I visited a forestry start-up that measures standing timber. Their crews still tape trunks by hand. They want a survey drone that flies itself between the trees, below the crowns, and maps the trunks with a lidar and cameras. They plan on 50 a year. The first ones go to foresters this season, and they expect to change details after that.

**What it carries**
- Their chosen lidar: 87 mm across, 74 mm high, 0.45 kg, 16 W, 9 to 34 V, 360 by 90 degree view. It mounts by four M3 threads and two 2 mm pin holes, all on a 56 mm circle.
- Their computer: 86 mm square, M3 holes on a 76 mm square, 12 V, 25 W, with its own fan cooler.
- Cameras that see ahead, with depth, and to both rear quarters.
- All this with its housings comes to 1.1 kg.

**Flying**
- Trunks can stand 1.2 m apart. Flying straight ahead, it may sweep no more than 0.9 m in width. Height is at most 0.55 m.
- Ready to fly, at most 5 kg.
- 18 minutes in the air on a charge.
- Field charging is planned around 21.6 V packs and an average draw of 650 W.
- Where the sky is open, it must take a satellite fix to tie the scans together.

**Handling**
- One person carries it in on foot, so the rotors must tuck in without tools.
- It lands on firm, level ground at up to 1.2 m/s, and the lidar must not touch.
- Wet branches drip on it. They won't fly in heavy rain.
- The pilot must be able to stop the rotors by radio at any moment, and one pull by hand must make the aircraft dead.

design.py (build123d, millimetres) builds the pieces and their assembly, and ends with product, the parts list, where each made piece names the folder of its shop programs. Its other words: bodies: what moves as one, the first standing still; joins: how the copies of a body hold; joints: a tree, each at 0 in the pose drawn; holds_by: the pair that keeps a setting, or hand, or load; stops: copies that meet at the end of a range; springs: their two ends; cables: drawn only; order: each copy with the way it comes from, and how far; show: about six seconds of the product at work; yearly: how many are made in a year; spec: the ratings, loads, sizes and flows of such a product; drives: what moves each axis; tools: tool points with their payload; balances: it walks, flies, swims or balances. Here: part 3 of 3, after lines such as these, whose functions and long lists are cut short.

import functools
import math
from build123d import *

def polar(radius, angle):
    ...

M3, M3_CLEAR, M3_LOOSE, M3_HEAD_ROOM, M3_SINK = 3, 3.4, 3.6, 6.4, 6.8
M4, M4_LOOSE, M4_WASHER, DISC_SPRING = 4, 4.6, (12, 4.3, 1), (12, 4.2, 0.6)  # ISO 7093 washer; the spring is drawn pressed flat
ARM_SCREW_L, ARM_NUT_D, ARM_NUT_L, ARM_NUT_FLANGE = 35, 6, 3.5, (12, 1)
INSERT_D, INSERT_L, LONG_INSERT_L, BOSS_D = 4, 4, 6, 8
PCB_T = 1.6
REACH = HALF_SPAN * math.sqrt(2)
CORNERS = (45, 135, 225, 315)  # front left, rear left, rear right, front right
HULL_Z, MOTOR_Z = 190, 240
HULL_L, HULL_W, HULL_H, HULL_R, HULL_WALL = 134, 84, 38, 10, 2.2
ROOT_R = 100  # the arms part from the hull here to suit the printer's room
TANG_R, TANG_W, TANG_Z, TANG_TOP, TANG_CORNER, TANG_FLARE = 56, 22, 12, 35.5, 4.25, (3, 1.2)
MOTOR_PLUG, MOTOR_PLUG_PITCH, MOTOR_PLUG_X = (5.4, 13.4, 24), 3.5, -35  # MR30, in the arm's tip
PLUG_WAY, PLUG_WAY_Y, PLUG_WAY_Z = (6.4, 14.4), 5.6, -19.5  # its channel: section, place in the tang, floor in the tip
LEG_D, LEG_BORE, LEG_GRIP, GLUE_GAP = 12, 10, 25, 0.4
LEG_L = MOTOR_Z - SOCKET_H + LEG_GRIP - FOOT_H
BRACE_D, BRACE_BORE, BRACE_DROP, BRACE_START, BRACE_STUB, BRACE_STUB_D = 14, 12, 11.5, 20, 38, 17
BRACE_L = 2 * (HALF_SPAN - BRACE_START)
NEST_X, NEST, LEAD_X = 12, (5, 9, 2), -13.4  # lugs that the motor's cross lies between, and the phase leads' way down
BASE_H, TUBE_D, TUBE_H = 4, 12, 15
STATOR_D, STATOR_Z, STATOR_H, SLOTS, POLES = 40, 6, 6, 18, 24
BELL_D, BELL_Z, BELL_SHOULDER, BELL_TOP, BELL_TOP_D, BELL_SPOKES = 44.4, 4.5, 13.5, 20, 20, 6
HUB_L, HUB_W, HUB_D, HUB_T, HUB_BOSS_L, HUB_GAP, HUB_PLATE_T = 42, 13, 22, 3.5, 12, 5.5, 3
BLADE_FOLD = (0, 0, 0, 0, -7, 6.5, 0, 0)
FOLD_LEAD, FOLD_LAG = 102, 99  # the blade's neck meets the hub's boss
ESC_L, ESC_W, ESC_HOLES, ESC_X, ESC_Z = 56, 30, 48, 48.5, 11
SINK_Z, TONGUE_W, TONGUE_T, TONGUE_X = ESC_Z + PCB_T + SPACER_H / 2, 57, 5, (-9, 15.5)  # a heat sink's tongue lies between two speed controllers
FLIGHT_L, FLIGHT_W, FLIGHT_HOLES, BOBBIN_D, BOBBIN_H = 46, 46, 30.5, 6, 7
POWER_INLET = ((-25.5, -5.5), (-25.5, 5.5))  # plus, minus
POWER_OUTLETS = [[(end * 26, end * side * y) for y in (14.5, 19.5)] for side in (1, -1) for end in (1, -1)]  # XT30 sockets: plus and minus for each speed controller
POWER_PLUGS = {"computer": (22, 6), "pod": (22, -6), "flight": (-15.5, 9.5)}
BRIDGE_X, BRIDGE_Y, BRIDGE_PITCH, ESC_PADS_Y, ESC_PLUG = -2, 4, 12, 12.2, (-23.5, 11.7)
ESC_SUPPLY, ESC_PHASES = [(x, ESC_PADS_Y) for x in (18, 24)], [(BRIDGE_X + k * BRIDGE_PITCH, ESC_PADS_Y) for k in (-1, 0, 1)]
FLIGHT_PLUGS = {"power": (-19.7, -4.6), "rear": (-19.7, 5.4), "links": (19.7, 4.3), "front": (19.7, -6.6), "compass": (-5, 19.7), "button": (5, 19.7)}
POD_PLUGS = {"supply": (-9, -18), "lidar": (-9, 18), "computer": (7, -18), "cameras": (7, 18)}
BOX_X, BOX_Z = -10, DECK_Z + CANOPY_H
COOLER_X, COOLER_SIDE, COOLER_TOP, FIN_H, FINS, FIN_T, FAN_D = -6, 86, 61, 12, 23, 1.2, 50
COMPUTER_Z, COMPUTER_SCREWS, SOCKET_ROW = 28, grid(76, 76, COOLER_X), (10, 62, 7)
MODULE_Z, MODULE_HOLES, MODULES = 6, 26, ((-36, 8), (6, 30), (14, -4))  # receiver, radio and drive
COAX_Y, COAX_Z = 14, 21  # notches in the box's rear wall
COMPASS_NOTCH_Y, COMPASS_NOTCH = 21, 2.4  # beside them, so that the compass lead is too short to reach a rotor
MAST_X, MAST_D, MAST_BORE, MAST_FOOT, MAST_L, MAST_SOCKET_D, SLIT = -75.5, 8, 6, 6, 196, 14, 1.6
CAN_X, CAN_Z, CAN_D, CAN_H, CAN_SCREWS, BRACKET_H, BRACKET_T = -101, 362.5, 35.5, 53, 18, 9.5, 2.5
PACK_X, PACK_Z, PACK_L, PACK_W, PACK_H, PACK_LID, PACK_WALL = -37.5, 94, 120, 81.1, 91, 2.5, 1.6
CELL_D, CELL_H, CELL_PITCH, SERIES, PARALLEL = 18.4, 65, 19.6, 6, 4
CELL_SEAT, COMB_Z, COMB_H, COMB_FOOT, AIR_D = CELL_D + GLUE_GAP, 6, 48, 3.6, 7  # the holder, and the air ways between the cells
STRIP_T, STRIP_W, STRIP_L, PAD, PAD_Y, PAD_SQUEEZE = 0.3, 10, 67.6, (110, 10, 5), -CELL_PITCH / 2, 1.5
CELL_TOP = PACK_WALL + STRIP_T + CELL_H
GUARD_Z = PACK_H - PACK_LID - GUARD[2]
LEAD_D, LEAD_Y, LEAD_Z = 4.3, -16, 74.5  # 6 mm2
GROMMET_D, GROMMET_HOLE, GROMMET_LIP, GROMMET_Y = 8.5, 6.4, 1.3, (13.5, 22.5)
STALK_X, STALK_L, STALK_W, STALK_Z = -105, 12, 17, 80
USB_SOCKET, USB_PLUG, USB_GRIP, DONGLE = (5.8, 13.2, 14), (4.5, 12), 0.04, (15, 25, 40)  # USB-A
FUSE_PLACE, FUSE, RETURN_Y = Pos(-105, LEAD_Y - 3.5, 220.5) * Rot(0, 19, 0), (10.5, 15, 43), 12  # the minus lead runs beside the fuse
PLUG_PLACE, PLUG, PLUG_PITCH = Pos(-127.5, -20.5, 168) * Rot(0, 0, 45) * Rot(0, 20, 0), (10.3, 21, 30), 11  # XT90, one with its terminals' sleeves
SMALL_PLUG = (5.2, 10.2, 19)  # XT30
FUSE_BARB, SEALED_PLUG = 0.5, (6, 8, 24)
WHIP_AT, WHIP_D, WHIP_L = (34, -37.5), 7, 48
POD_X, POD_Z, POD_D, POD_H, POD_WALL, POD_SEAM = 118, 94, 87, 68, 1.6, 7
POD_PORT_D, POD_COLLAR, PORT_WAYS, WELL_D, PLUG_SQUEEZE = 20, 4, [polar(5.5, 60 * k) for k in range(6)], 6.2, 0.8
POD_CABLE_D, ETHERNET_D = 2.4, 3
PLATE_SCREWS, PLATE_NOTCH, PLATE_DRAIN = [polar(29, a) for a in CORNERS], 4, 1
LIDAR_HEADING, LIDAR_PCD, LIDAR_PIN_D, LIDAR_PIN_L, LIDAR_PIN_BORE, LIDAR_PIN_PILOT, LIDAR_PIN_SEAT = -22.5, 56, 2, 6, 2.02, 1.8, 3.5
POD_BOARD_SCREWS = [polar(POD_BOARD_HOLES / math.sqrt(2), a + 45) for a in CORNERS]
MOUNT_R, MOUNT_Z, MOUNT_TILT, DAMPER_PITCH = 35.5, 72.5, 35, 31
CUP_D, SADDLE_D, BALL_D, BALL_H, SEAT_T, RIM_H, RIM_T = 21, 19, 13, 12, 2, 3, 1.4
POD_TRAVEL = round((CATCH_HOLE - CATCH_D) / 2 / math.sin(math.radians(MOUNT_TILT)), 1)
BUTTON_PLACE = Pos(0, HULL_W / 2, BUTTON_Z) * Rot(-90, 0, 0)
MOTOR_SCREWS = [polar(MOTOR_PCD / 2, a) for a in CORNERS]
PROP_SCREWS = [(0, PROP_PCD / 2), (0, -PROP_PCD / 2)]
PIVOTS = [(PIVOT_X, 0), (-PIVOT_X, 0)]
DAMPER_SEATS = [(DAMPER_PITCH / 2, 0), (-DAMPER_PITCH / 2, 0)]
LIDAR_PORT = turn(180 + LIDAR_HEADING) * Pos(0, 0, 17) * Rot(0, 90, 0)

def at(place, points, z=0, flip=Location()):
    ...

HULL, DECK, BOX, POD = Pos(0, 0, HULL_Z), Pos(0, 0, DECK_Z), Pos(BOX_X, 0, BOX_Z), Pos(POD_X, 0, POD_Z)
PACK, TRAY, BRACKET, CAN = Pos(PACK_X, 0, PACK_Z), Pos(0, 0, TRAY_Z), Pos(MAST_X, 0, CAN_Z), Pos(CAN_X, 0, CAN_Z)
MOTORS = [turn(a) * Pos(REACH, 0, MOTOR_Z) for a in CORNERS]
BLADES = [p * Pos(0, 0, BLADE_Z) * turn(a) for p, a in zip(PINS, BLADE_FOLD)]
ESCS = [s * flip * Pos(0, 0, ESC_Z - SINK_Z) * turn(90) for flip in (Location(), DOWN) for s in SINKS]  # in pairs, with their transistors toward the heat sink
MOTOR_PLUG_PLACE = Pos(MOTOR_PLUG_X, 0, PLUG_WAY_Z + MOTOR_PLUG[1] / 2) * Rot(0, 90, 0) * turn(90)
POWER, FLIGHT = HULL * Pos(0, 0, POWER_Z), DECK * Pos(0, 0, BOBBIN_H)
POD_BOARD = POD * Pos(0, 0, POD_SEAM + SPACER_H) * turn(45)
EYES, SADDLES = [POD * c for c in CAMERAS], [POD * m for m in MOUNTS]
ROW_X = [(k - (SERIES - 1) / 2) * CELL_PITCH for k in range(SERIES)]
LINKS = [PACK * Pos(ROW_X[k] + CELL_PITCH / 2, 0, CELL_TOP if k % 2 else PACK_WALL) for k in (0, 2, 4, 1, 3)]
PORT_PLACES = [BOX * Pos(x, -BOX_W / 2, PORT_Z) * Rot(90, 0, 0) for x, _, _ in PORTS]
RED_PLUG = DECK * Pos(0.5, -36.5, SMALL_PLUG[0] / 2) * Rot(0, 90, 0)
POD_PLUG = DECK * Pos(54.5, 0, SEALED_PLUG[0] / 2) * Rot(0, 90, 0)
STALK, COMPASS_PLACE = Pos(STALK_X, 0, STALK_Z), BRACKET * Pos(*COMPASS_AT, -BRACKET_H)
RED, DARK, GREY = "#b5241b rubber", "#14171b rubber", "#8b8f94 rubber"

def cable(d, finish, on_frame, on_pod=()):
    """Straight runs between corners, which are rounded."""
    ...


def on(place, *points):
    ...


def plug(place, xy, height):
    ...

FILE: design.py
def battery_leads():
    leads, top, lane_y, edge = [], CELL_TOP + STRIP_T, 1.4 + PACK_WALL - PACK_W / 2, 1 - STRIP_L / 2
    strips = [link.position - PACK.position for link in LINKS] + [(x, 0, CELL_TOP) for x in (ROW_X[0], ROW_X[-1])]
    for k, (x, _, z) in enumerate(strips):  # a sense wire from each link, a charging lead from each terminal
        rise = [(x, edge, z + STRIP_T + 0.4), (x, lane_y, z + 0.8), (x, lane_y, top + 3)] if z < CELL_TOP else [(x, edge + 1, top), (x, edge + 1, top + 6)]
        leads.append(cable(0.8 if k < len(LINKS) else 1.6, GREY, on(PACK, *rise, (x / 2, edge - 1, top + 8), (x / 2, edge - 1, GUARD_Z))))
    leads.append(cable(0.8, GREY, on(PACK, (0, -18.8, GUARD_Z), (0, -18.8, 64), (2.9, -16.6, COMB_Z + COMB_H + 2))))  # to the thermistor on a middle cell
    from_cells = ([(ROW_X[-1], GROMMET_Y[0], top), (36, GROMMET_Y[0], 78), (-38, GROMMET_Y[0], 78), (-52, GROMMET_Y[0], LEAD_Z)], [(-42.5, 8, top), (-41, GROMMET_Y[1], LEAD_Z)])
    inward = []
    for side, start, pad, y, lane in zip((-1, 1), from_cells, POWER_INLET, GROMMET_Y, (-9, -4)):  # plus and minus, in black sleeving; soft wire hangs in a tighter loop
        pole = side * PLUG_PITCH / 2
        leads.append(cable(LEAD_D, DARK, [*on(PACK, *start, (-76.5 - side * 2, y, LEAD_Z), (-82.5 - side * 3.5, y - 17, 41.8)), *on(PLUG_PLACE, (0, pole, -36.6), (0, pole, -PLUG[2] / 2))]))
        inward.append([(-58, lane - 7, 238.6), (-28, lane, 239), (-28, lane, 216), plug(POWER, pad, 0)])
    plus, minus = [on(PLUG_PLACE, (0, pole, PLUG[2] / 2), (0, pole, PLUG[2] / 2 + 5)) for pole in (-PLUG_PITCH / 2, PLUG_PITCH / 2)]
    leads.append(cable(LEAD_D, DARK, plus + on(FUSE_PLACE, (0, 0, -FUSE[2] / 2 - 4), (0, 0, -FUSE[2] / 2))))
    leads.append(cable(LEAD_D, DARK, on(FUSE_PLACE, (0, 0, FUSE[2] / 2), (0, 0, 38)) + inward[0]))
    leads.append(cable(LEAD_D, DARK, minus + on(FUSE_PLACE, (0, RETURN_Y, -12), (0, RETURN_Y, 38)) + inward[1]))
    return leads

def motor_leads(k):
    """Supply, throttle and three phases of one speed controller. Its pigtails are soldered on at the bench, and end in an XT30 and an MR30 plug."""
    esc, upper, end, side = ESCS[k], k // 2, (-1) ** k, (-1) ** (k // 2)
    motor = MOTORS[(3, 1, 0, 2)[k]]

    def in_hull(*points):
        return [(end * x, end * side * y, HULL_Z + z) for x, y, z in points]

    leads = []
    for j, (finish, outlet, pad) in enumerate(zip((RED, DARK), POWER_OUTLETS[k], ESC_SUPPLY)):
        lane, (x, y) = 24 + 2.5 * j, map(abs, outlet)
        loop = in_hull((31, lane, SINK_Z - 2 * side), (10, lane, 15.5), (10, y, 31), (x, y, 31))
        leads.append(cable(2.2, finish, [plug(esc, pad, 1.1), *loop, plug(POWER, outlet, 10.7)]))
    x, y, z = plug(FLIGHT, FLIGHT_PLUGS["front" if end > 0 else "rear"], 1.5)
    mouth = plug(esc, (ESC_PLUG[0], ESC_W / 2), -PCB_T - 1.5)
    y, lane = y + side, end * 33
    leads.append(cable(1.2, GREY, [(end * FLIGHT_L / 2, y, z), (lane, y, z), (lane, y, 221.8), *([] if upper else [(end * 31, mouth.Y + end * 2, 219)]), (end * 28.8, mouth.Y, mouth.Z), mouth]))
    for j, (pad, (aside, up)) in enumerate(zip(ESC_PHASES, ((1.3, 0), (-1.3, 0), (0, 2.3)))):
        lane, low, pole = 32.6 - 0.9 * j, SINK_Z - side * (3 - 2 * j), (1 - j) * MOTOR_PLUG_PITCH
        y, z = side * (PLUG_WAY_Y + aside), HULL_Z + TANG_Z + 7 + up - MOTOR_Z
        tang = on(motor, (43 - REACH, y - side * 1.5, HULL_Z + low - MOTOR_Z), (TANG_R - 2 - REACH, y, z), (ROOT_R + 14 - REACH, y, z))
        inner, behind, outer = on(motor * MOTOR_PLUG_PLACE, *[(0, -pole, along) for along in (-MOTOR_PLUG[2] / 2, -MOTOR_PLUG[2], MOTOR_PLUG[2] / 2)])
        leads.append(cable(2.2, DARK, [plug(esc, pad, 1.1), *in_hull((lane, pad[0] - 6, low)), *tang, behind, inner]))
        x = LEAD_X + 2.2 * (1 - j)
        leads.append(cable(2.2, DARK, [outer, *on(motor, (x, 0, outer.Z - MOTOR_Z), (x, 0, STATOR_Z - 1.4))]))
    return leads


def to_computer(y, lane=33):
    """The last of a lead's way: up in front of the computer, and back into its socket."""
    z = BOX_Z + COMPUTER_Z + PCB_T + SOCKET_ROW[2] / 2
    return [(lane, y, z), (BOX_X + COOLER_X + COOLER_SIDE / 2, y, z)]


def computer_leads():
    links = plug(FLIGHT, (FLIGHT_L / 2, FLIGHT_PLUGS["links"][1]), 1.5)
    compass, button = [plug(FLIGHT, (FLIGHT_PLUGS[name][0], FLIGHT_W / 2), 1.5) for name in ("compass", "button")]
    receiver, radio, drive = [on(BOX, (x + 15.5, y - 6, MODULE_Z + 3.4))[0] for x, y in MODULES]
    notch, hood = BOX_Z + COAX_Z, COMPASS_PLACE.position
    leads = [
        cable(2, GREY, [plug(FLIGHT, (-FLIGHT_L / 2, FLIGHT_PLUGS["power"][1] + 1), 1.5), (-31, -1, 238), (-31, 1, 221), (-15.5, 9.5, 216), plug(POWER, POWER_PLUGS["flight"], 4.2)]),
        cable(1.4, GREY, [links, (28.5, 4.3, 238), (28.5, 4.3, 256), (33, 14, 268), *to_computer(14)]),
        cable(1.4, GREY, [links + (0, 2.5, 0), (30.5, 7, 238), (31, 13, 245), (30, 14, 257), (22, 24, 257.4), radio]),
        cable(1.4, GREY, [links - (0, 2.5, 0), (28, 1.8, 238), (27, 1.8, 261), (-14, 2, 261), (-22, 2, 257.4), receiver]),
        cable(1, GREY, [receiver - (0, 3, 0), (-22, -1, 257.4), (-12, -1, 261), (33, -12, 261), *to_computer(-12)]),
        cable(1, DARK, [drive, (33, -17, 257.4), *to_computer(-17)]),
        cable(1.4, DARK, [hood, (hood.X, hood.Y, 325), (-92, 18, 300), (-84, COMPASS_NOTCH_Y, 262), (-73, COMPASS_NOTCH_Y, notch), (-58, COMPASS_NOTCH_Y, notch),  # with a drip loop
                          (25, 9.5, notch), (25, 9.5, 243.5), (9, 28, 243.5), (compass.X, 28, compass.Z), compass]),
        cable(2.8, DARK, [(CAN_X, 0, CAN_Z - 22), (CAN_X, 0, 322), (-102, 9, 295), (-104, COAX_Y, 252), (-76, COAX_Y, notch), (-58, COAX_Y, notch),  # with a drip loop
                          on(BOX, (MODULES[0][0], 12, MODULE_Z + 4.6))[0]]),
        cable(1.4, DARK, [(MAST_X - 1, 0, BOX_Z + MAST_FOOT + MAST_L), (MAST_X - 1, 0, 252), (-64, 0, 252), (-50, 26, 252), (-30, 30, 257), on(BOX, (MODULES[1][0] - 8.5, 30, MODULE_Z + 3.4))[0]]),
        cable(1.4, DARK, [(*WHIP_AT, HULL_Z + 4), (27, -37, 218), (31.5, -13.5, 219), (27, -14, 255), (24, -18, 264), (0, -18, 264), (-4, 10, 263), on(BOX, (MODULES[1][0], 20, MODULE_Z + 3.4))[0]]),
        cable(3.2, DARK, [(STALK_X, 0, STALK_Z + USB_SOCKET[2]), (STALK_X, 0, 195), (-102, 0, 245), (-94, -COAX_Y, notch), (-58, -COAX_Y, notch), (-30, -24, 259), (39, -24, 259), *to_computer(-24, 39)])]
    for finish, side in ((RED, 1), (DARK, -1)):
        start, aside = plug(POWER, (POWER_PLUGS["computer"][0], POWER_PLUGS["computer"][1] + 2 * side), 11), Vector(0.5 * side, 0, 0)
        leads.append(cable(1.6, finish, [start, (22, start.Y, 216 + side), (26 + 0.2 * side, -3 + side, 222 + side), (26, -9 + side, 232.6 + side), (20.5, -22, 232.6 + side),
                                         (20.5, RED_PLUG.position.Y, 231.6 + side), *on(RED_PLUG, (-0.5 - side, 0, SMALL_PLUG[2] / 2))]))
        way_up = [*on(HULL * BUTTON_PLACE, (0, 0, -19), (0, 0, -28)), (0, 12, 220), (27, 12, 220), (27, 12, 241.5), (16, 27, 241.5), button + (0, 4, 0), button]
        leads.append(cable(0.8, finish, [aside + p for p in way_up]))
    leads.append(cable(3, DARK, [*on(RED_PLUG, (0, 0, -SMALL_PLUG[2] / 2), (0, 0, -20)), (-36, -58, 230), *on(PORT_PLACES[0], (0, -35, 5.5), (0, -25, 5.5))]))
    return leads


def pod_leads():
    def nose(y):
        """From the computer's socket, downhill through the nose."""
        return [*to_computer(y, 39)[::-1], (39, y, 255.5), (54, y, 252.5), (79, y, 244.5), (96, y, 236.5), (100, y, 207)]

    def port(x, y):
        return on(POD, (x, y, POD_H + 18), (x, y, POD_H - 12))

    supply = plug(POWER, POWER_PLUGS["pod"], 6)
    leads = [
        cable(ETHERNET_D, DARK, nose(-1.6), [*port(0, 0), *on(POD * LIDAR_PORT, (-12, 1.7, 26), (0, 1.7, 33), (0, 1.7, 53.5), (19, 1.7, 53.5))]),
        cable(POD_CABLE_D, DARK, nose(1.4), [*port(*PORT_WAYS[0]), *on(POD, (17.7, -7.8, 34)), plug(POD_BOARD, POD_PLUGS["computer"], 4.2)]),
        cable(POD_CABLE_D, DARK, [], [plug(POD_BOARD, POD_PLUGS["lidar"], 6), *on(POD * LIDAR_PORT, (-12, -1.7, 27), (0, -1.7, 37), (0, -1.7, 53.5), (19, -1.7, 53.5))]),
        cable(POD_CABLE_D, DARK, [supply, supply + (0, 0, 7), (26.5, -2, 216), (29, -1, 236.5), *on(POD_PLUG, (0, 0, -14), (0, 0, -SEALED_PLUG[2] / 2))]),  # two cores
        cable(POD_CABLE_D, DARK, [*on(POD_PLUG, (0, 0, SEALED_PLUG[2] / 2), (0, 0, 28)), (93, 0, 208)],
              [*port(*PORT_WAYS[3]), *on(POD, (-5, -8, 44), (6.4, -19.1, 33)), plug(POD_BOARD, POD_PLUGS["supply"], 6)])]
    for k, (eye, y, way_in) in enumerate(zip(EYES, (6.8, -7, 4, -4.4), (1, 5, 2, 4))):
        side = math.copysign(1, y)
        way_out = on(POD, (8, side * 30, 48), (23, side * 60, 50)) + on(eye, (0, -side * 20, -15.6), (0, -side * 5, -15.6)) if k < 2 else on(POD, (-10, side * 29, 50)) + on(eye, (0, 0, -17))
        leads.append(cable(POD_CABLE_D, DARK, nose(y), port(*PORT_WAYS[way_in]) + way_out))
        start = plug(POD_BOARD, (POD_PLUGS["cameras"][0] + 1.25 * (k - 1.5), POD_PLUGS["cameras"][1]), 4.2)
        leads.append(cable(0.8, GREY, [], [start, start + (0, 0, 14 - 2 * k), *[p - (0, 0, 2) for p in way_out]]))
    return leads


# Rails
#   Battery, 21.6 V (25.2 V full), 30 A in hover, 75 A for seconds, 6 mm2: cells > battery plug, which is the main switch > 60 A fuse > power board.
#   No electronic switch lies in that line: the flight controller reads voltage and current, warns the pilot and lands.
#   Charging, off the aircraft, 9 A: socket in the pack's lid > protection board, with its balancer and a thermistor on a middle cell > cells.
#   Motors, battery voltage, 4 x 18 A peak: XT30 sockets on the power board > each speed controller by 1.5 mm2 leads.
#   Computer, 12 V 4 A: power board > computer plug > supply plug. It feeds 5 V 3 A to the cameras, data radio, data stick and fan, and 3.3 V to the drive.
#   Flight, 5 V 2 A: power board > flight controller, with the readings of voltage and current; on to control radio and satellite receiver by their links.
#   Pod, battery voltage, 2 A fuse: power board > pod plug on the deck > pod board > lidar.
# Drivers and inputs
#   Rotor motors: speed controller 1 front right, 2 rear left, 3 front left, 4 rear right; three phases each through the arm to its motor plug; throttle from the flight controller.
#   Each speed controller holds its current to 18 A by a shunt, and its temperature by a thermistor.
#   Lidar with its motor and encoder: supply and timing from the pod board, Ethernet to the computer through the nose.
#   Cameras: USB to the computer through the nose, trigger from the pod board. The pod board's inertial unit: serial link to the computer.
#   Gyro and barometer lie on the flight controller; it has I2C to the compass on the mast, and a serial link each to computer, control radio and satellite receiver.
#   Antennas: coax to the satellite receiver, whose time pulse goes to the computer, and to the control radio.
#   Start button: two leads to the flight controller. The fan is wired inside its unit.
#   There is no stop button: the throttle lines pass a gate that only the pilot's arming and kill switch opens, by a wire from the control radio; the battery plug cuts everything.
CABLES = battery_leads() + [lead for k in range(4) for lead in motor_leads(k)] + computer_leads() + pod_leads()


# ---------------------------------------------------------------- the product


def copies(piece, last, first=1):
    return [f"{piece}-{k}" for k in range(first, last + 1)]


def made(name, material, finish, **more):
    return {name: {"folder": name.lower().replace(" ", "_"), "material": material, "finish": finish, **more}}


def bought(name, what, finish, grams=None, material=None, **more):
    return {name: {"bought": what, "finish": finish, **({"grams": grams} if grams else {}), **({"material": material} if material else {}), **more}}


def tapped(points, z0, z1, d=M3, pitch=0.5, male=False):
    return [{"male": male, "d": d, "pitch": pitch, "from": [x, y, z0], "to": [x, y, z1]} for x, y in points]


def way(place, x=0, y=0, z=1):
    """A direction of a placed piece, in the product's frame."""
    return [round(v, 6) for v in (place * Pos(x, y, z)).position - place.position]


def step(names, direction=None, travel=None, **more):
    return {"put": [names] if isinstance(names, str) else names, **({"from": direction, "travel": travel} if direction else {}), **more}


UP, UNDER, AHEAD, ASTERN, LEFT, RIGHT = [0, 0, 1], [0, 0, -1], [1, 0, 0], [-1, 0, 0], [0, 1, 0], [0, -1, 0]
NYLON, BLACK, ANODISED, CARBON, SILVER = "#1d242d plastic", "#14171b plastic", "#16191d anodised", "#22262a plastic", "aluminium"
BLACKENED = "#1a1c1f stainless steel"
MOTOR = "brushless outrunner motor 4006, 380 rpm/V, 22.2 V 380 W, 0.44 N m"
PROPELLER = "folding propeller 15.4 x 5 inch, blades of carbon-filled nylon, paired and balanced"
SCANNER = "spinning lidar 360 x 90 deg, 9 to 34 V, 16 W, with its own motor and encoder"
COMPUTER = "single-board computer 12 V 25 W with heat sink and fan 5 V 1 W"
CAMERA = "board camera 5 V 1 W with M12 lens"
NAMES = ("front left", "rear left", "rear right", "front right")
ARMS = ("Arm A-1", "Arm B-1", "Arm A-2", "Arm B-2")
BLADE_COPIES = [f"Propeller blade {hand}-{k}" for pair in ((1, 2), (3, 4)) for hand in ("CCW", "CW") for k in pair]
BLADE_NAMES = [f"blade {name} {k}" for name in NAMES for k in (1, 2)]
SCREWS = {
    "ISO7380 M3x6": ("Power board screw", "Flight controller screw", "Canopy screw, thread lock", "Box screw, thread lock"),
    "ISO7380 M3x10": ("Motor screw, thread lock", "Antenna screw", "Plate screw, thread lock"),
    "ISO7380 M3x12": ("Lidar screw, thread lock", "Clamp screw", "Carrier screw, thread lock"), "ISO7380 M3x16": ("Spacer screw",),
    "ISO7380 M3x25": ("Computer screw", "Lid screw", "Catch screw, thread lock"), f"ISO7380 M4x{ARM_SCREW_L}": ("Arm screw, thread lock",),
    "ISO10642 M3x10": ("Tray screw, thread lock", "Nose screw"), "ISO10642 M3x16": ("Hub screw, thread lock",),
    "TAPPING 2.2x6.5": ("Module screw", "Camera screw"), "TAPPING 2.2x9.5": ("Holder screw",)}
INSERTS = (("Hull insert", "M3x4", 12, "Hull-1"), ("Deck insert", "M3x4", 12, "Deck-1"), ("Canopy insert", "M3x4", 4, "Canopy-1"),
           ("Box insert", "M3x4", 9, "Computer box-1"), ("Bracket insert", "M3x4", 1, "Antenna bracket-1"), ("Carrier insert", "M3x4", 2, "Pod carrier-1"), ("Pod insert", "M3x6", 4, "Pod carrier-1"))
PRINTED = ("Hull", "Deck", "Arm A", "Arm B", "Canopy", "Computer box", "Computer lid", "Antenna bracket", "Battery tray", "Battery case", "Battery lid",
           "Cell holder", "Pod carrier", "Nose", "Pod shell", "Camera holder")
PIECES = [
    *[made(name, "PA12", NYLON) for name in PRINTED],
    *[made(name, "FR4", "green") for name in ("Power board", "Speed controller", "Flight controller", "Pod board")],
    *[made(name, "steel DC01", "steel") for name in ("Cell link", "Cell terminal")],  # such strip is sold nickel-plated
    made("Foot", "rubber EPDM", "black rubber"),
    made("Damper", "silicone", "#171c22 rubber"),  # 30 Shore A
    *[made(name, "foam", "dark grey foam") for name in ("Cell pad", "Cooler seal")],
    made("Motor plate", "aluminium 6061-T6", ANODISED),
    made("Heat sink", "aluminium 6061-T6", ANODISED),
    made("Lidar plate", "aluminium 6061-T6", ANODISED, threads=tapped(PLATE_SCREWS + POD_BOARD_SCREWS, 0, POD_SEAM)),
    made("Motor sleeve", "stainless steel 303", "stainless steel"),
    made("Catch pin", "aluminium 6061-T6", ANODISED),
    made("Spacer", "aluminium 6061-T6", SILVER),
    bought("Brace", f"carbon fibre tube {BRACE_D} x {BRACE_BORE} x {BRACE_L}", CARBON, 24, "carbon fibre"),
    bought("Leg", f"carbon fibre tube {LEG_D} x {LEG_BORE} x {LEG_L}", CARBON, 11.5, "carbon fibre"),
    bought("Mast", f"carbon fibre tube {MAST_D} x {MAST_BORE} x {MAST_L}", CARBON, 7, "carbon fibre"),
    bought("Motor base", MOTOR, ANODISED, 6, "aluminium", threads=tapped(MOTOR_SCREWS, 0, BASE_H)),
    bought("Motor stator", MOTOR, "dark grey steel", 21, "steel"),
    bought("Motor winding", MOTOR, "copper", 16, "copper"),
    bought("Motor bearing", MOTOR, "steel", 1, "steel"),
    bought("Motor bell", MOTOR, ANODISED, 8, "aluminium", threads=tapped(PROP_SCREWS, BELL_TOP, TUBE_H + 0.4)),
    bought("Motor magnet ring", MOTOR, "nickel", 12.5, "steel"),
    bought("Motor shaft", MOTOR, "steel", 2.3, "steel"),
    bought("Motor clip", MOTOR, "blackened steel", material="steel"),
    bought("Propeller hub", PROPELLER, ANODISED, 9, "aluminium", threads=tapped(PIVOTS, 0, HUB_T)),
    bought("Hub plate", PROPELLER, ANODISED, 4, "aluminium"),
    bought("Pivot bush", PROPELLER, "stainless steel", material="stainless steel"),
    bought("Thrust washer", PROPELLER, BLACK, material="PA6"),
    bought("Wave washer", PROPELLER, "stainless steel", material="stainless spring steel 301"),  # free height 1.2, drawn flat
    bought("Pivot screw, thread lock", PROPELLER, BLACKENED, material="stainless steel", threads=tapped([(0, 0)], -2, -12, male=True)),
    *[bought(f"Propeller blade {hand}", PROPELLER, "#2c323b plastic", 10, "carbon-filled nylon") for hand in ("CCW", "CW")],
    bought("Arm washer", "wide washer ISO 7093 M4, 12 x 1", BLACKENED, material="stainless steel"),
    bought("Disc washer", "disc spring DIN 2093 12 x 4.2 x 0.6, free height 1, 700 N flat", BLACKENED, material="stainless spring steel 301"),
    bought("Arm nut", "flanged press-in nut M4, flange 12, knurled barrel 6 x 3.5", "stainless steel", material="stainless steel", threads=tapped([(0, 0)], ARM_NUT_L, -ARM_NUT_FLANGE[1], M4, 0.7)),
    bought("Thermal pad", "soft silicone gap pad 1.5 mm, 6 W/m K, adhesive on one side", "#8b8f94 rubber", 1.1, "silicone"),
    bought("Port grommet", "slit EPDM grommet with 7 ways, for a hole of 20", "black rubber", material="rubber EPDM"),
    bought("Well bung", "EPDM pull plug for a hole of 6.2", "black rubber", material="rubber EPDM"),
    bought("Grommet", "rubber grommet, bore 4.3, for a hole of 6.4 in a wall of 1.6", "black rubber", material="rubber"),
    bought("Lidar dowel", f"ISO2338 {LIDAR_PIN_D}x{LIDAR_PIN_L}", "stainless steel"),
    bought("Soft mount", "rubber bobbin M3, 6 x 7, stud and socket", "black rubber", 0.8, "rubber", threads=tapped([(0, 0)], 0, -INSERT_L, male=True) + tapped([(0, 0)], BOBBIN_H, BOBBIN_H - 5)),
    bought("Control antenna", "rod antenna 868 MHz", BLACK, 5),
    bought("Mast antenna", "dipole antenna 2.4 GHz", BLACK, 9),
    bought("Satellite antenna", "helical GNSS antenna L1/L2, 3.3 V", BLACK, 25, threads=tapped([(0, CAN_SCREWS / 2), (0, -CAN_SCREWS / 2)], 0, 6.5)),
    bought("Compass", "potted magnetometer module 3.3 V, I2C", BLACK, 1.5),
    bought("Fuse holder", "MCASE cartridge fuse 32 V 60 A in its in-line holder", BLACK, 16),
    bought("Motor plug", "MR30 plug pair, three poles, 15 A, 30 A peak", "#d9a514 plastic", 3),
    bought("Pod plug", "sealed two-pole plug pair 3 A", BLACK, 2),
    bought("Battery plug", "XT90-S anti-spark plug pair, 40 A, 90 A peak", BLACK, 15),
    bought("Computer plug", "XT30 plug pair 15 A", "#c0281e plastic", 3),
    bought("Supply plug", "angled barrel plug 5.5 x 2.1, 5 A", BLACK, 6),
    bought("Data stick", "USB memory stick 5 V", "#c0281e plastic", 3),
    bought("Radio socket", "USB-A cable socket", "nickel", 4),
    bought("Data radio", "USB data radio 5 V 1.5 W", BLACK, 20),
    bought("Satellite receiver", "RTK GNSS receiver module 5 V 0.7 W", "#1f4f7a plastic", 12),
    bought("Control radio", "control and telemetry radio module 5 V 1 W", "#1f4f7a plastic", 12),
    bought("Solid state drive", "solid state drive 3.3 V 3 W", "#1f4f7a plastic", 8),
    bought("Start button", "momentary push button switch M7 x 0.75, 1 A", "stainless steel", 4, threads=tapped([(0, 0)], 3, -HULL_WALL, 7, 0.75, male=True)),
    bought("Button nut", "panel nut M7 x 0.75", "stainless steel", threads=tapped([(0, 0)], 0, 1.8, 7, 0.75)),
    bought("Computer", COMPUTER, "#1c3a2c plastic", 150),
    bought("Cooler", COMPUTER, ANODISED, 150, "aluminium"),
    bought("Cooler fan", COMPUTER, BLACK, 14),
    bought("Battery cell", "tabless lithium-ion cell 18650, 3.6 V 3 Ah 30 A, 10 milliohm", "steel", 47, "steel DC01"),  # the can is nickel-plated deep-drawing steel
    bought("Cell protection", "BMS board with protection chip, cell balancer and thermistor, for charging a battery of 21.6 V 12 Ah", "#1c3a2c plastic", 12),
    bought("Battery strap", "hook-and-loop webbing strap 20 mm", "#14171b fabric", 9, "fabric"),
    bought("Camera", CAMERA, "#1c3a2c plastic", 6, threads=tapped([(0, 0)], 2, -7, 12, 0.5)),
    bought("Lens ring", CAMERA, SILVER, 2, threads=tapped([(0, 0)], 7.5, 2, 12, 0.5)),
    bought("Lens", CAMERA, "#08090c plastic", 6, threads=tapped([(0, 0)], 8, -5, 12, 0.5, male=True)),
    bought("Lidar base", SCANNER, SILVER, 170, "aluminium", threads=tapped([polar(LIDAR_PCD / 2, a) for a in CORNERS], 0, -6.5)),
    bought("Lidar head", SCANNER, BLACK, 175),
    bought("Lidar window", SCANNER, "#07080a plastic", 22),
    bought("Lidar cap", SCANNER, SILVER, 80, "aluminium"),
    *[bought(name, size, BLACKENED, material="stainless steel A2") for size, names in SCREWS.items() for name in names],
    *[bought(name, f"INSERT {size}", "brass") for name, size, _, _ in INSERTS],
]
MOTOR_FIXED = lambda k: [f"Motor base-{k}", f"Motor stator-{k}", f"Motor winding-{k}", f"Motor bearing-{k}", f"Motor bearing-{k + 4}"]
MOTOR_TURNING = lambda k: [f"Motor bell-{k}", f"Motor magnet ring-{k}", f"Motor shaft-{k}", f"Motor clip-{k}"]
PAIR = lambda piece, k: copies(piece, 2 * k, 2 * k - 1)
PROPELLER_HUB = lambda k: [f"Propeller hub-{k}", f"Hub plate-{k}", *[c for p in ("Pivot bush", "Thrust washer", "Wave washer", "Pivot screw, thread lock") for c in PAIR(p, k)]]
FOUR = range(1, 5)
LIDAR_PARTS = ["Lidar base-1", "Lidar window-1", "Lidar cap-1"]
LINK_ROWS = {"Cell link-1": (0, 1), "Cell link-2": (2, 3), "Cell link-3": (4, 5), "Cell link-4": (1, 2), "Cell link-5": (3, 4), "Cell terminal-1": (0,), "Cell terminal-2": (5,)}

# Each brace's glue sets after the arms are screwed into the hull, with the four motor seats lying on a flat jig
SIDE_STEPS = [s for name, brace, front, rear in (("left side", "Brace-1", ARMS[0], ARMS[1]), ("right side", "Brace-2", ARMS[3], ARMS[2])) for s in (
    {"group": name, "steps": [step(brace), step(front, AHEAD, 30), step(rear, ASTERN, 30)]}, step(f"@{name}", UP, 60))]
SINK_STEPS = [s for k in (1, 2) for s in (
    {"group": f"heat sink {k}", "steps": [step(f"Heat sink-{k}"), step(f"Thermal pad-{k}", UNDER, 10), step(f"Thermal pad-{k + 2}", UP, 20)]}, step(f"@heat sink {k}", UP, 40))]
# The controller's half of a motor plug is drawn through the arm before the deck goes on; the pair is mated above the socket and stowed
MOTOR_STEPS = [s for k, m in zip(FOUR, MOTORS) for s in (
    step(f"Motor plug-{k}", path=[way(m, 30, 0, 0), [0, 0, 30]]), step(f"Motor plate-{k}", UP, 10), step(copies("Motor sleeve", 4 * k, 4 * k - 3), UNDER, 45),
    step(MOTOR_FIXED(k) + MOTOR_TURNING(k), UP, 20))]
CAMERA_STEPS = [s for k, eye in zip(FOUR, EYES) for s in (
    {"group": f"camera {k}", "steps": [
        step(f"Camera holder-{k}"), step(f"Camera-{k}", way(eye, z=-1), 20), step(PAIR("Camera screw", k), way(eye, z=-1), 10),
        step(f"Lens ring-{k}", way(eye), 10), step(f"Lens-{k}", way(eye), 20)]},
    step(f"@camera {k}", way(eye), 40), step(PAIR("Holder screw", k), way(eye, -1, 0, 0), 25))]
POD_STEPS = [
    step("Pod shell-1"), *CAMERA_STEPS, *[step(PAIR("Damper", k), way(s), 12) for k, s in zip(FOUR, SADDLES)],
    {"group": "carrier", "steps": [step("Pod carrier-1"), step(copies("Carrier insert", 2), UP, 10), *[step(f"Pod insert-{k}", way(s, z=-1), 10) for k, s in zip(FOUR, SADDLES)]]},
    step("@carrier", UP, 30), *[step(f"{name}-{k}", way(s, z=-1), 90) for k, s in zip(FOUR, SADDLES) for name in ("Catch pin", "Catch screw, thread lock")],
    {"group": "scanner", "steps": [
        step("Lidar plate-1"), step(copies("Lidar dowel", 2), UNDER, 10), step([*LIDAR_PARTS, "Lidar head-1"], UNDER, 20), step(copies("Lidar screw, thread lock", 4), UP, 20),
        step(copies("Spacer", 8, 5), UP, 10), step("Pod board-1", UP, 10), step(copies("Spacer screw", 8, 5), UP, 20)]},
    step("@scanner", UNDER, 30), step(copies("Plate screw, thread lock", 4), UP, 140), step(copies("Well bung", 4), UP, 20), step("Port grommet-1", UP, 80)]
DECK_STEPS = [step("Deck-1"), step(copies("Deck insert", 8), UP, 10), step(copies("Deck insert", 10, 9), LEFT, 10), step(copies("Deck insert", 12, 11), RIGHT, 10)]
BOX_STEPS = [
    step("Computer box-1"), step(copies("Box insert", 8), UP, 10), step("Box insert-9", LEFT, 10),
    step(["Satellite receiver-1", "Control radio-1", "Solid state drive-1"], UP, 30), step(copies("Module screw", 6), UP, 30)]
MAST_STEPS = [
    step("Antenna bracket-1"), step("Bracket insert-1", LEFT, 12), step("Compass-1", UNDER, 10), step("Satellite antenna-1", UP, 30), step(copies("Antenna screw", 2), UNDER, 15),
    step("Mast-1", UP, 120), step("Clamp screw-2", RIGHT, 15), step("Mast antenna-1", UP, 20)]
BATTERY_STEPS = [
    step("Battery case-1"), step(copies("Grommet", 2), ASTERN, 10),
    {"group": "cell block", "steps": [
        step("Cell holder-1"), step(copies("Battery cell", SERIES * PARALLEL), UP, 70), step(copies("Cell link", 3), UNDER, 10),
        step(copies("Cell link", 5, 4) + copies("Cell terminal", 2), UP, 10)]},
    step("@cell block", UP, 100), step("Cell pad-1", UP, 30),
    {"group": "pack lid", "steps": [step("Battery lid-1"), step("Cell protection-1", UNDER, 25)]}, step("@pack lid", UP, 25)]

product = {
    "name": "Survey quadcopter drone with lidar and camera pod",
    "yearly": 50,
    "pieces": {name: entry for piece in PIECES for name, entry in piece.items()},
    "bodies": {
        "frame": ["Hull-1"],
        **{f"rotor {name}": [*MOTOR_TURNING(k), *PROPELLER_HUB(k), *PAIR("Hub screw, thread lock", k)] for k, name in zip(FOUR, NAMES)},
        **{name: [copy] for name, copy in zip(BLADE_NAMES, BLADE_COPIES)},
        "pod": ["Pod shell-1", "Lidar plate-1", "Pod board-1", "Port grommet-1", *LIDAR_PARTS, *copies("Lidar dowel", 2), *copies("Spacer", 8, 5), *copies("Spacer screw", 8, 5),
                *[c for p in ("Well bung", "Camera holder", "Camera", "Lens ring", "Lens", "Plate screw, thread lock", "Lidar screw, thread lock") for c in copies(p, 4)],
                *copies("Camera screw", 8), *copies("Holder screw", 8)],
        "lidar head": ["Lidar head-1"]},
    "joins": [
        *[[c, host, "press"] for name, _, count, host in INSERTS for c in copies(name, count)],  # knurled, and melted in
        *[[c, "Hull-1", "press"] for c in copies("Arm nut", 8)],
        *[[c, ARMS[k // 4], "glue"] for k, c in enumerate(copies("Motor sleeve", 16))],
        *[[c, f"Heat sink-{1 + k % 2}", "glue"] for k, c in enumerate(copies("Thermal pad", 4))],
        *[[c, "Cell holder-1", "glue"] for c in [*copies("Battery cell", SERIES * PARALLEL), "Battery case-1"]],
        *[[c, "Pod shell-1", "press"] for c in [*copies("Well bung", 4), "Port grommet-1"]],
        *[[f"Leg-{k}", arm, "glue"] for k, arm in zip(FOUR, ARMS)],
        *[[f"Foot-{k}", f"Leg-{k}", "press"] for k in FOUR],
        *[[f"Brace-{1 + k // 2}", arm, "glue"] for k, arm in enumerate(ARMS)],
        *[[strip, f"Battery cell-{PARALLEL * row + j + 1}", "weld"] for strip, rows in LINK_ROWS.items() for row in rows for j in range(PARALLEL)],  # spot welds
        *[[c, "Lidar plate-1", "glue"] for c in copies("Lidar dowel", 2)],  # retaining compound
        *[[c, "Battery case-1", "snap"] for c in copies("Grommet", 2)],
        ["Mast-1", "Computer box-1", "clamp"], ["Antenna bracket-1", "Mast-1", "clamp"], ["Mast antenna-1", "Mast-1", "glue"],
        ["Control antenna-1", "Hull-1", "glue"], ["Fuse holder-1", "Deck-1", "snap"], ["Radio socket-1", "Battery tray-1", "glue"],
        ["Compass-1", "Antenna bracket-1", "glue"], ["Cooler seal-1", "Computer lid-1", "glue"],
        ["Computer plug-1", "Deck-1", "glue"], ["Pod plug-1", "Deck-1", "glue"],  # only their fixed halves
        ["Data radio-1", "Radio socket-1", "press"], ["Supply plug-1", "Computer-1", "press"], ["Data stick-1", "Computer-1", "press"],  # plugged in, and held by their sprung contacts
        ["Cooler fan-1", "Cooler-1", "press"],  # it turns in a bearing of its own inside the bought cooler
        ["Battery lid-1", "Battery case-1", "glue"], ["Cell protection-1", "Battery lid-1", "glue"], ["Cell pad-1", "Cell link-4", "glue"],
        ["Battery strap-1", "Battery tray-1", "tie"], ["Battery strap-1", "Battery case-1", "tie"],  # drawn tight through a buckle and closed by hook and loop
        *[[c, "Pod carrier-1", "snap"] for c in copies("Damper", 8)]],  # their lower ends are buttoned into the pod shell in the same way
    "joints": [
        *[{"name": f"rotor {name}", "type": "hinge", "on": "frame", "moves": f"rotor {name}", "at": list(m.position), "axis": UP} for name, m in zip(NAMES, MOTORS)],
        *[{"name": name, "type": "hinge", "on": f"rotor {NAMES[k // 2]}", "moves": name, "at": list(BLADES[k].position), "axis": UNDER if k // 2 % 2 else UP,
           "range": [-FOLD_LAG - BLADE_FOLD[k], FOLD_LEAD - BLADE_FOLD[k]], "holds_by": [f"Wave washer-{k + 1}", BLADE_COPIES[k]]} for k, name in enumerate(BLADE_NAMES)],
        # The pod has no guide: it floats on its dampers in all directions, as far as the catch pins let it
        {"name": "pod suspension", "type": "slide", "on": "frame", "moves": "pod", "at": [POD_X, 0, POD_Z + MOUNT_Z], "axis": UP, "range": [-POD_TRAVEL, POD_TRAVEL]},
        {"name": "lidar spindle", "type": "hinge", "on": "pod", "moves": "lidar head", "at": [POD_X, 0, POD_Z - 8], "axis": UP}],
    "stops": [{"joint": "pod suspension", "at": end, "between": ["Catch pin-1", "Pod shell-1"]} for end in (-POD_TRAVEL, POD_TRAVEL)],
    "springs": [{"copy": f"Damper-{k + 1}", "from": ["frame", list((p * Pos(0, 0, BALL_H + SEAT_T / 2)).position)], "to": ["pod", list((p * Pos(0, 0, -SEAT_T / 2)).position)]}
                for k, p in enumerate(p for s in SADDLES for p in at(s, DAMPER_SEATS))],
    "drives": [
        *[{"joint": f"rotor {name}", "by": [f"Motor stator-{k}", f"Motor magnet ring-{k}"], "rated": 0.3, "peak": 0.44, "speed": 6600 * 6, "brake": False} for k, name in zip(FOUR, NAMES)],
        {"joint": "lidar spindle", "by": ["Lidar base-1", "Lidar head-1"], "rated": 0.01, "peak": 0.03, "speed": 20 * 360, "brake": False}],  # its torques are estimates
    "tools": [{"on": "Pod carrier-1", "at": [POD_X, 0, POD_Z + MOUNT_Z], "payload_kg": 1.1}],
    "balances": True,
    "cables": CABLES,
    "order": [
        step("Hull-1"), step(copies("Hull insert", 8), UP, 40), step(copies("Hull insert", 12, 9), UNDER, 10), step(copies("Arm nut", 8), UNDER, 15), step("Control antenna-1", UNDER, 30), *SIDE_STEPS,
        step("Power board-1", UP, 40), step(copies("Power board screw", 4), UP, 40), step("Start button-1", path=[[0, -11, 0], [0, 0, 30]]), step("Button nut-1", LEFT, 12),
        step(copies("Speed controller", 2), UP, 40), step(copies("Spacer", 4), UP, 40), *SINK_STEPS, step(copies("Speed controller", 4, 3), UP, 40), step(copies("Spacer screw", 4), UP, 40),
        {"group": "deck", "steps": DECK_STEPS}, step("@deck", UP, 40), step(copies("Arm washer", 8), UP, 10), step(copies("Disc washer", 8), UP, 10), step(copies("Arm screw, thread lock", 8), UP, 40),
        step("Fuse holder-1", way(FUSE_PLACE, -1, 0, 0), 20), step(["Computer plug-1", "Pod plug-1"], UP, 10),
        step(copies("Leg", 4), UNDER, 40), step(copies("Foot", 4), UNDER, 20), *MOTOR_STEPS, step(copies("Motor screw, thread lock", 16), UNDER, 50),
        step(copies("Soft mount", 4), UP, 10), step("Flight controller-1", UP, 10), step(copies("Flight controller screw", 4), UP, 10),
        {"group": "tray", "steps": [step("Battery tray-1"), step("Radio socket-1", UNDER, 20)]}, step("@tray", UNDER, 60), step(copies("Tray screw, thread lock", 4), UNDER, 30),
        {"group": "pod", "steps": POD_STEPS}, step("@pod", AHEAD, 120), step(copies("Carrier screw, thread lock", 4), UP, 20),
        {"group": "canopy", "steps": [step("Canopy-1"), step(copies("Canopy insert", 4), UP, 10)]}, step("@canopy", UP, 30),
        step(copies("Canopy screw, thread lock", 2), LEFT, 15), step(copies("Canopy screw, thread lock", 4, 3), RIGHT, 15),
        {"group": "box", "steps": BOX_STEPS}, step("@box", UP, 30), step(copies("Box screw, thread lock", 4), UP, 40),
        {"group": "mast", "steps": MAST_STEPS}, step("@mast", UP, 80), step("Clamp screw-1", RIGHT, 15),  # the antennas and the compass are plugged in while the box is open
        step(["Computer-1", "Cooler-1", "Cooler fan-1"], UP, 40), step(copies("Computer screw", 4), UP, 50), step("Nose-1", path=[[3, 0, 0], [0, 0, 40]]), step(copies("Nose screw", 2), UP, 20),
        {"group": "lid", "steps": [step("Computer lid-1"), step("Cooler seal-1", UNDER, 25)]}, step("@lid", path=[[0, 0, 40], [0, -130, 0]]), step(copies("Lid screw", 4), UP, 40),
        step(["Supply plug-1", "Data stick-1"], RIGHT, 15), step("Data radio-1", UNDER, 15),
        *[step(PROPELLER_HUB(k) + BLADE_COPIES[2 * k - 2:2 * k], UP, 30) for k in FOUR], step(copies("Hub screw, thread lock", 8), UP, 20),
        {"group": "battery", "steps": BATTERY_STEPS}, step("@battery", UNDER, 30), step("Battery strap-1", in_place="wound"),  # it is threaded through the empty tray, and closed here
        step("Battery plug-1", ASTERN, 20)],  # one half is on the pack's leads, the other on the aircraft's, and here they are pushed together
    "show": [
        {"move": {"lidar spindle": 360, **{f"rotor {name}": 360 * (-1) ** k for k, name in enumerate(NAMES)}}, "seconds": 1.5},
        {"move": {"lidar spindle": 1080, "pod suspension": -3, **{f"rotor {name}": 1800 * (-1) ** k for k, name in enumerate(NAMES)}}, "seconds": 2, "steady": True},
        {"move": {"lidar spindle": 1800, "pod suspension": 0, **{f"rotor {name}": 3240 * (-1) ** k for k, name in enumerate(NAMES)}}, "seconds": 2, "steady": True},
        {"move": {name: 80 * (-1) ** k for k, name in enumerate(BLADE_NAMES)}, "seconds": 1.5}],
    "spec": {"grams": 4400, "volts": 21.6, "watts": 650, "run_hours": 0.3, "use": "outdoor"},
}
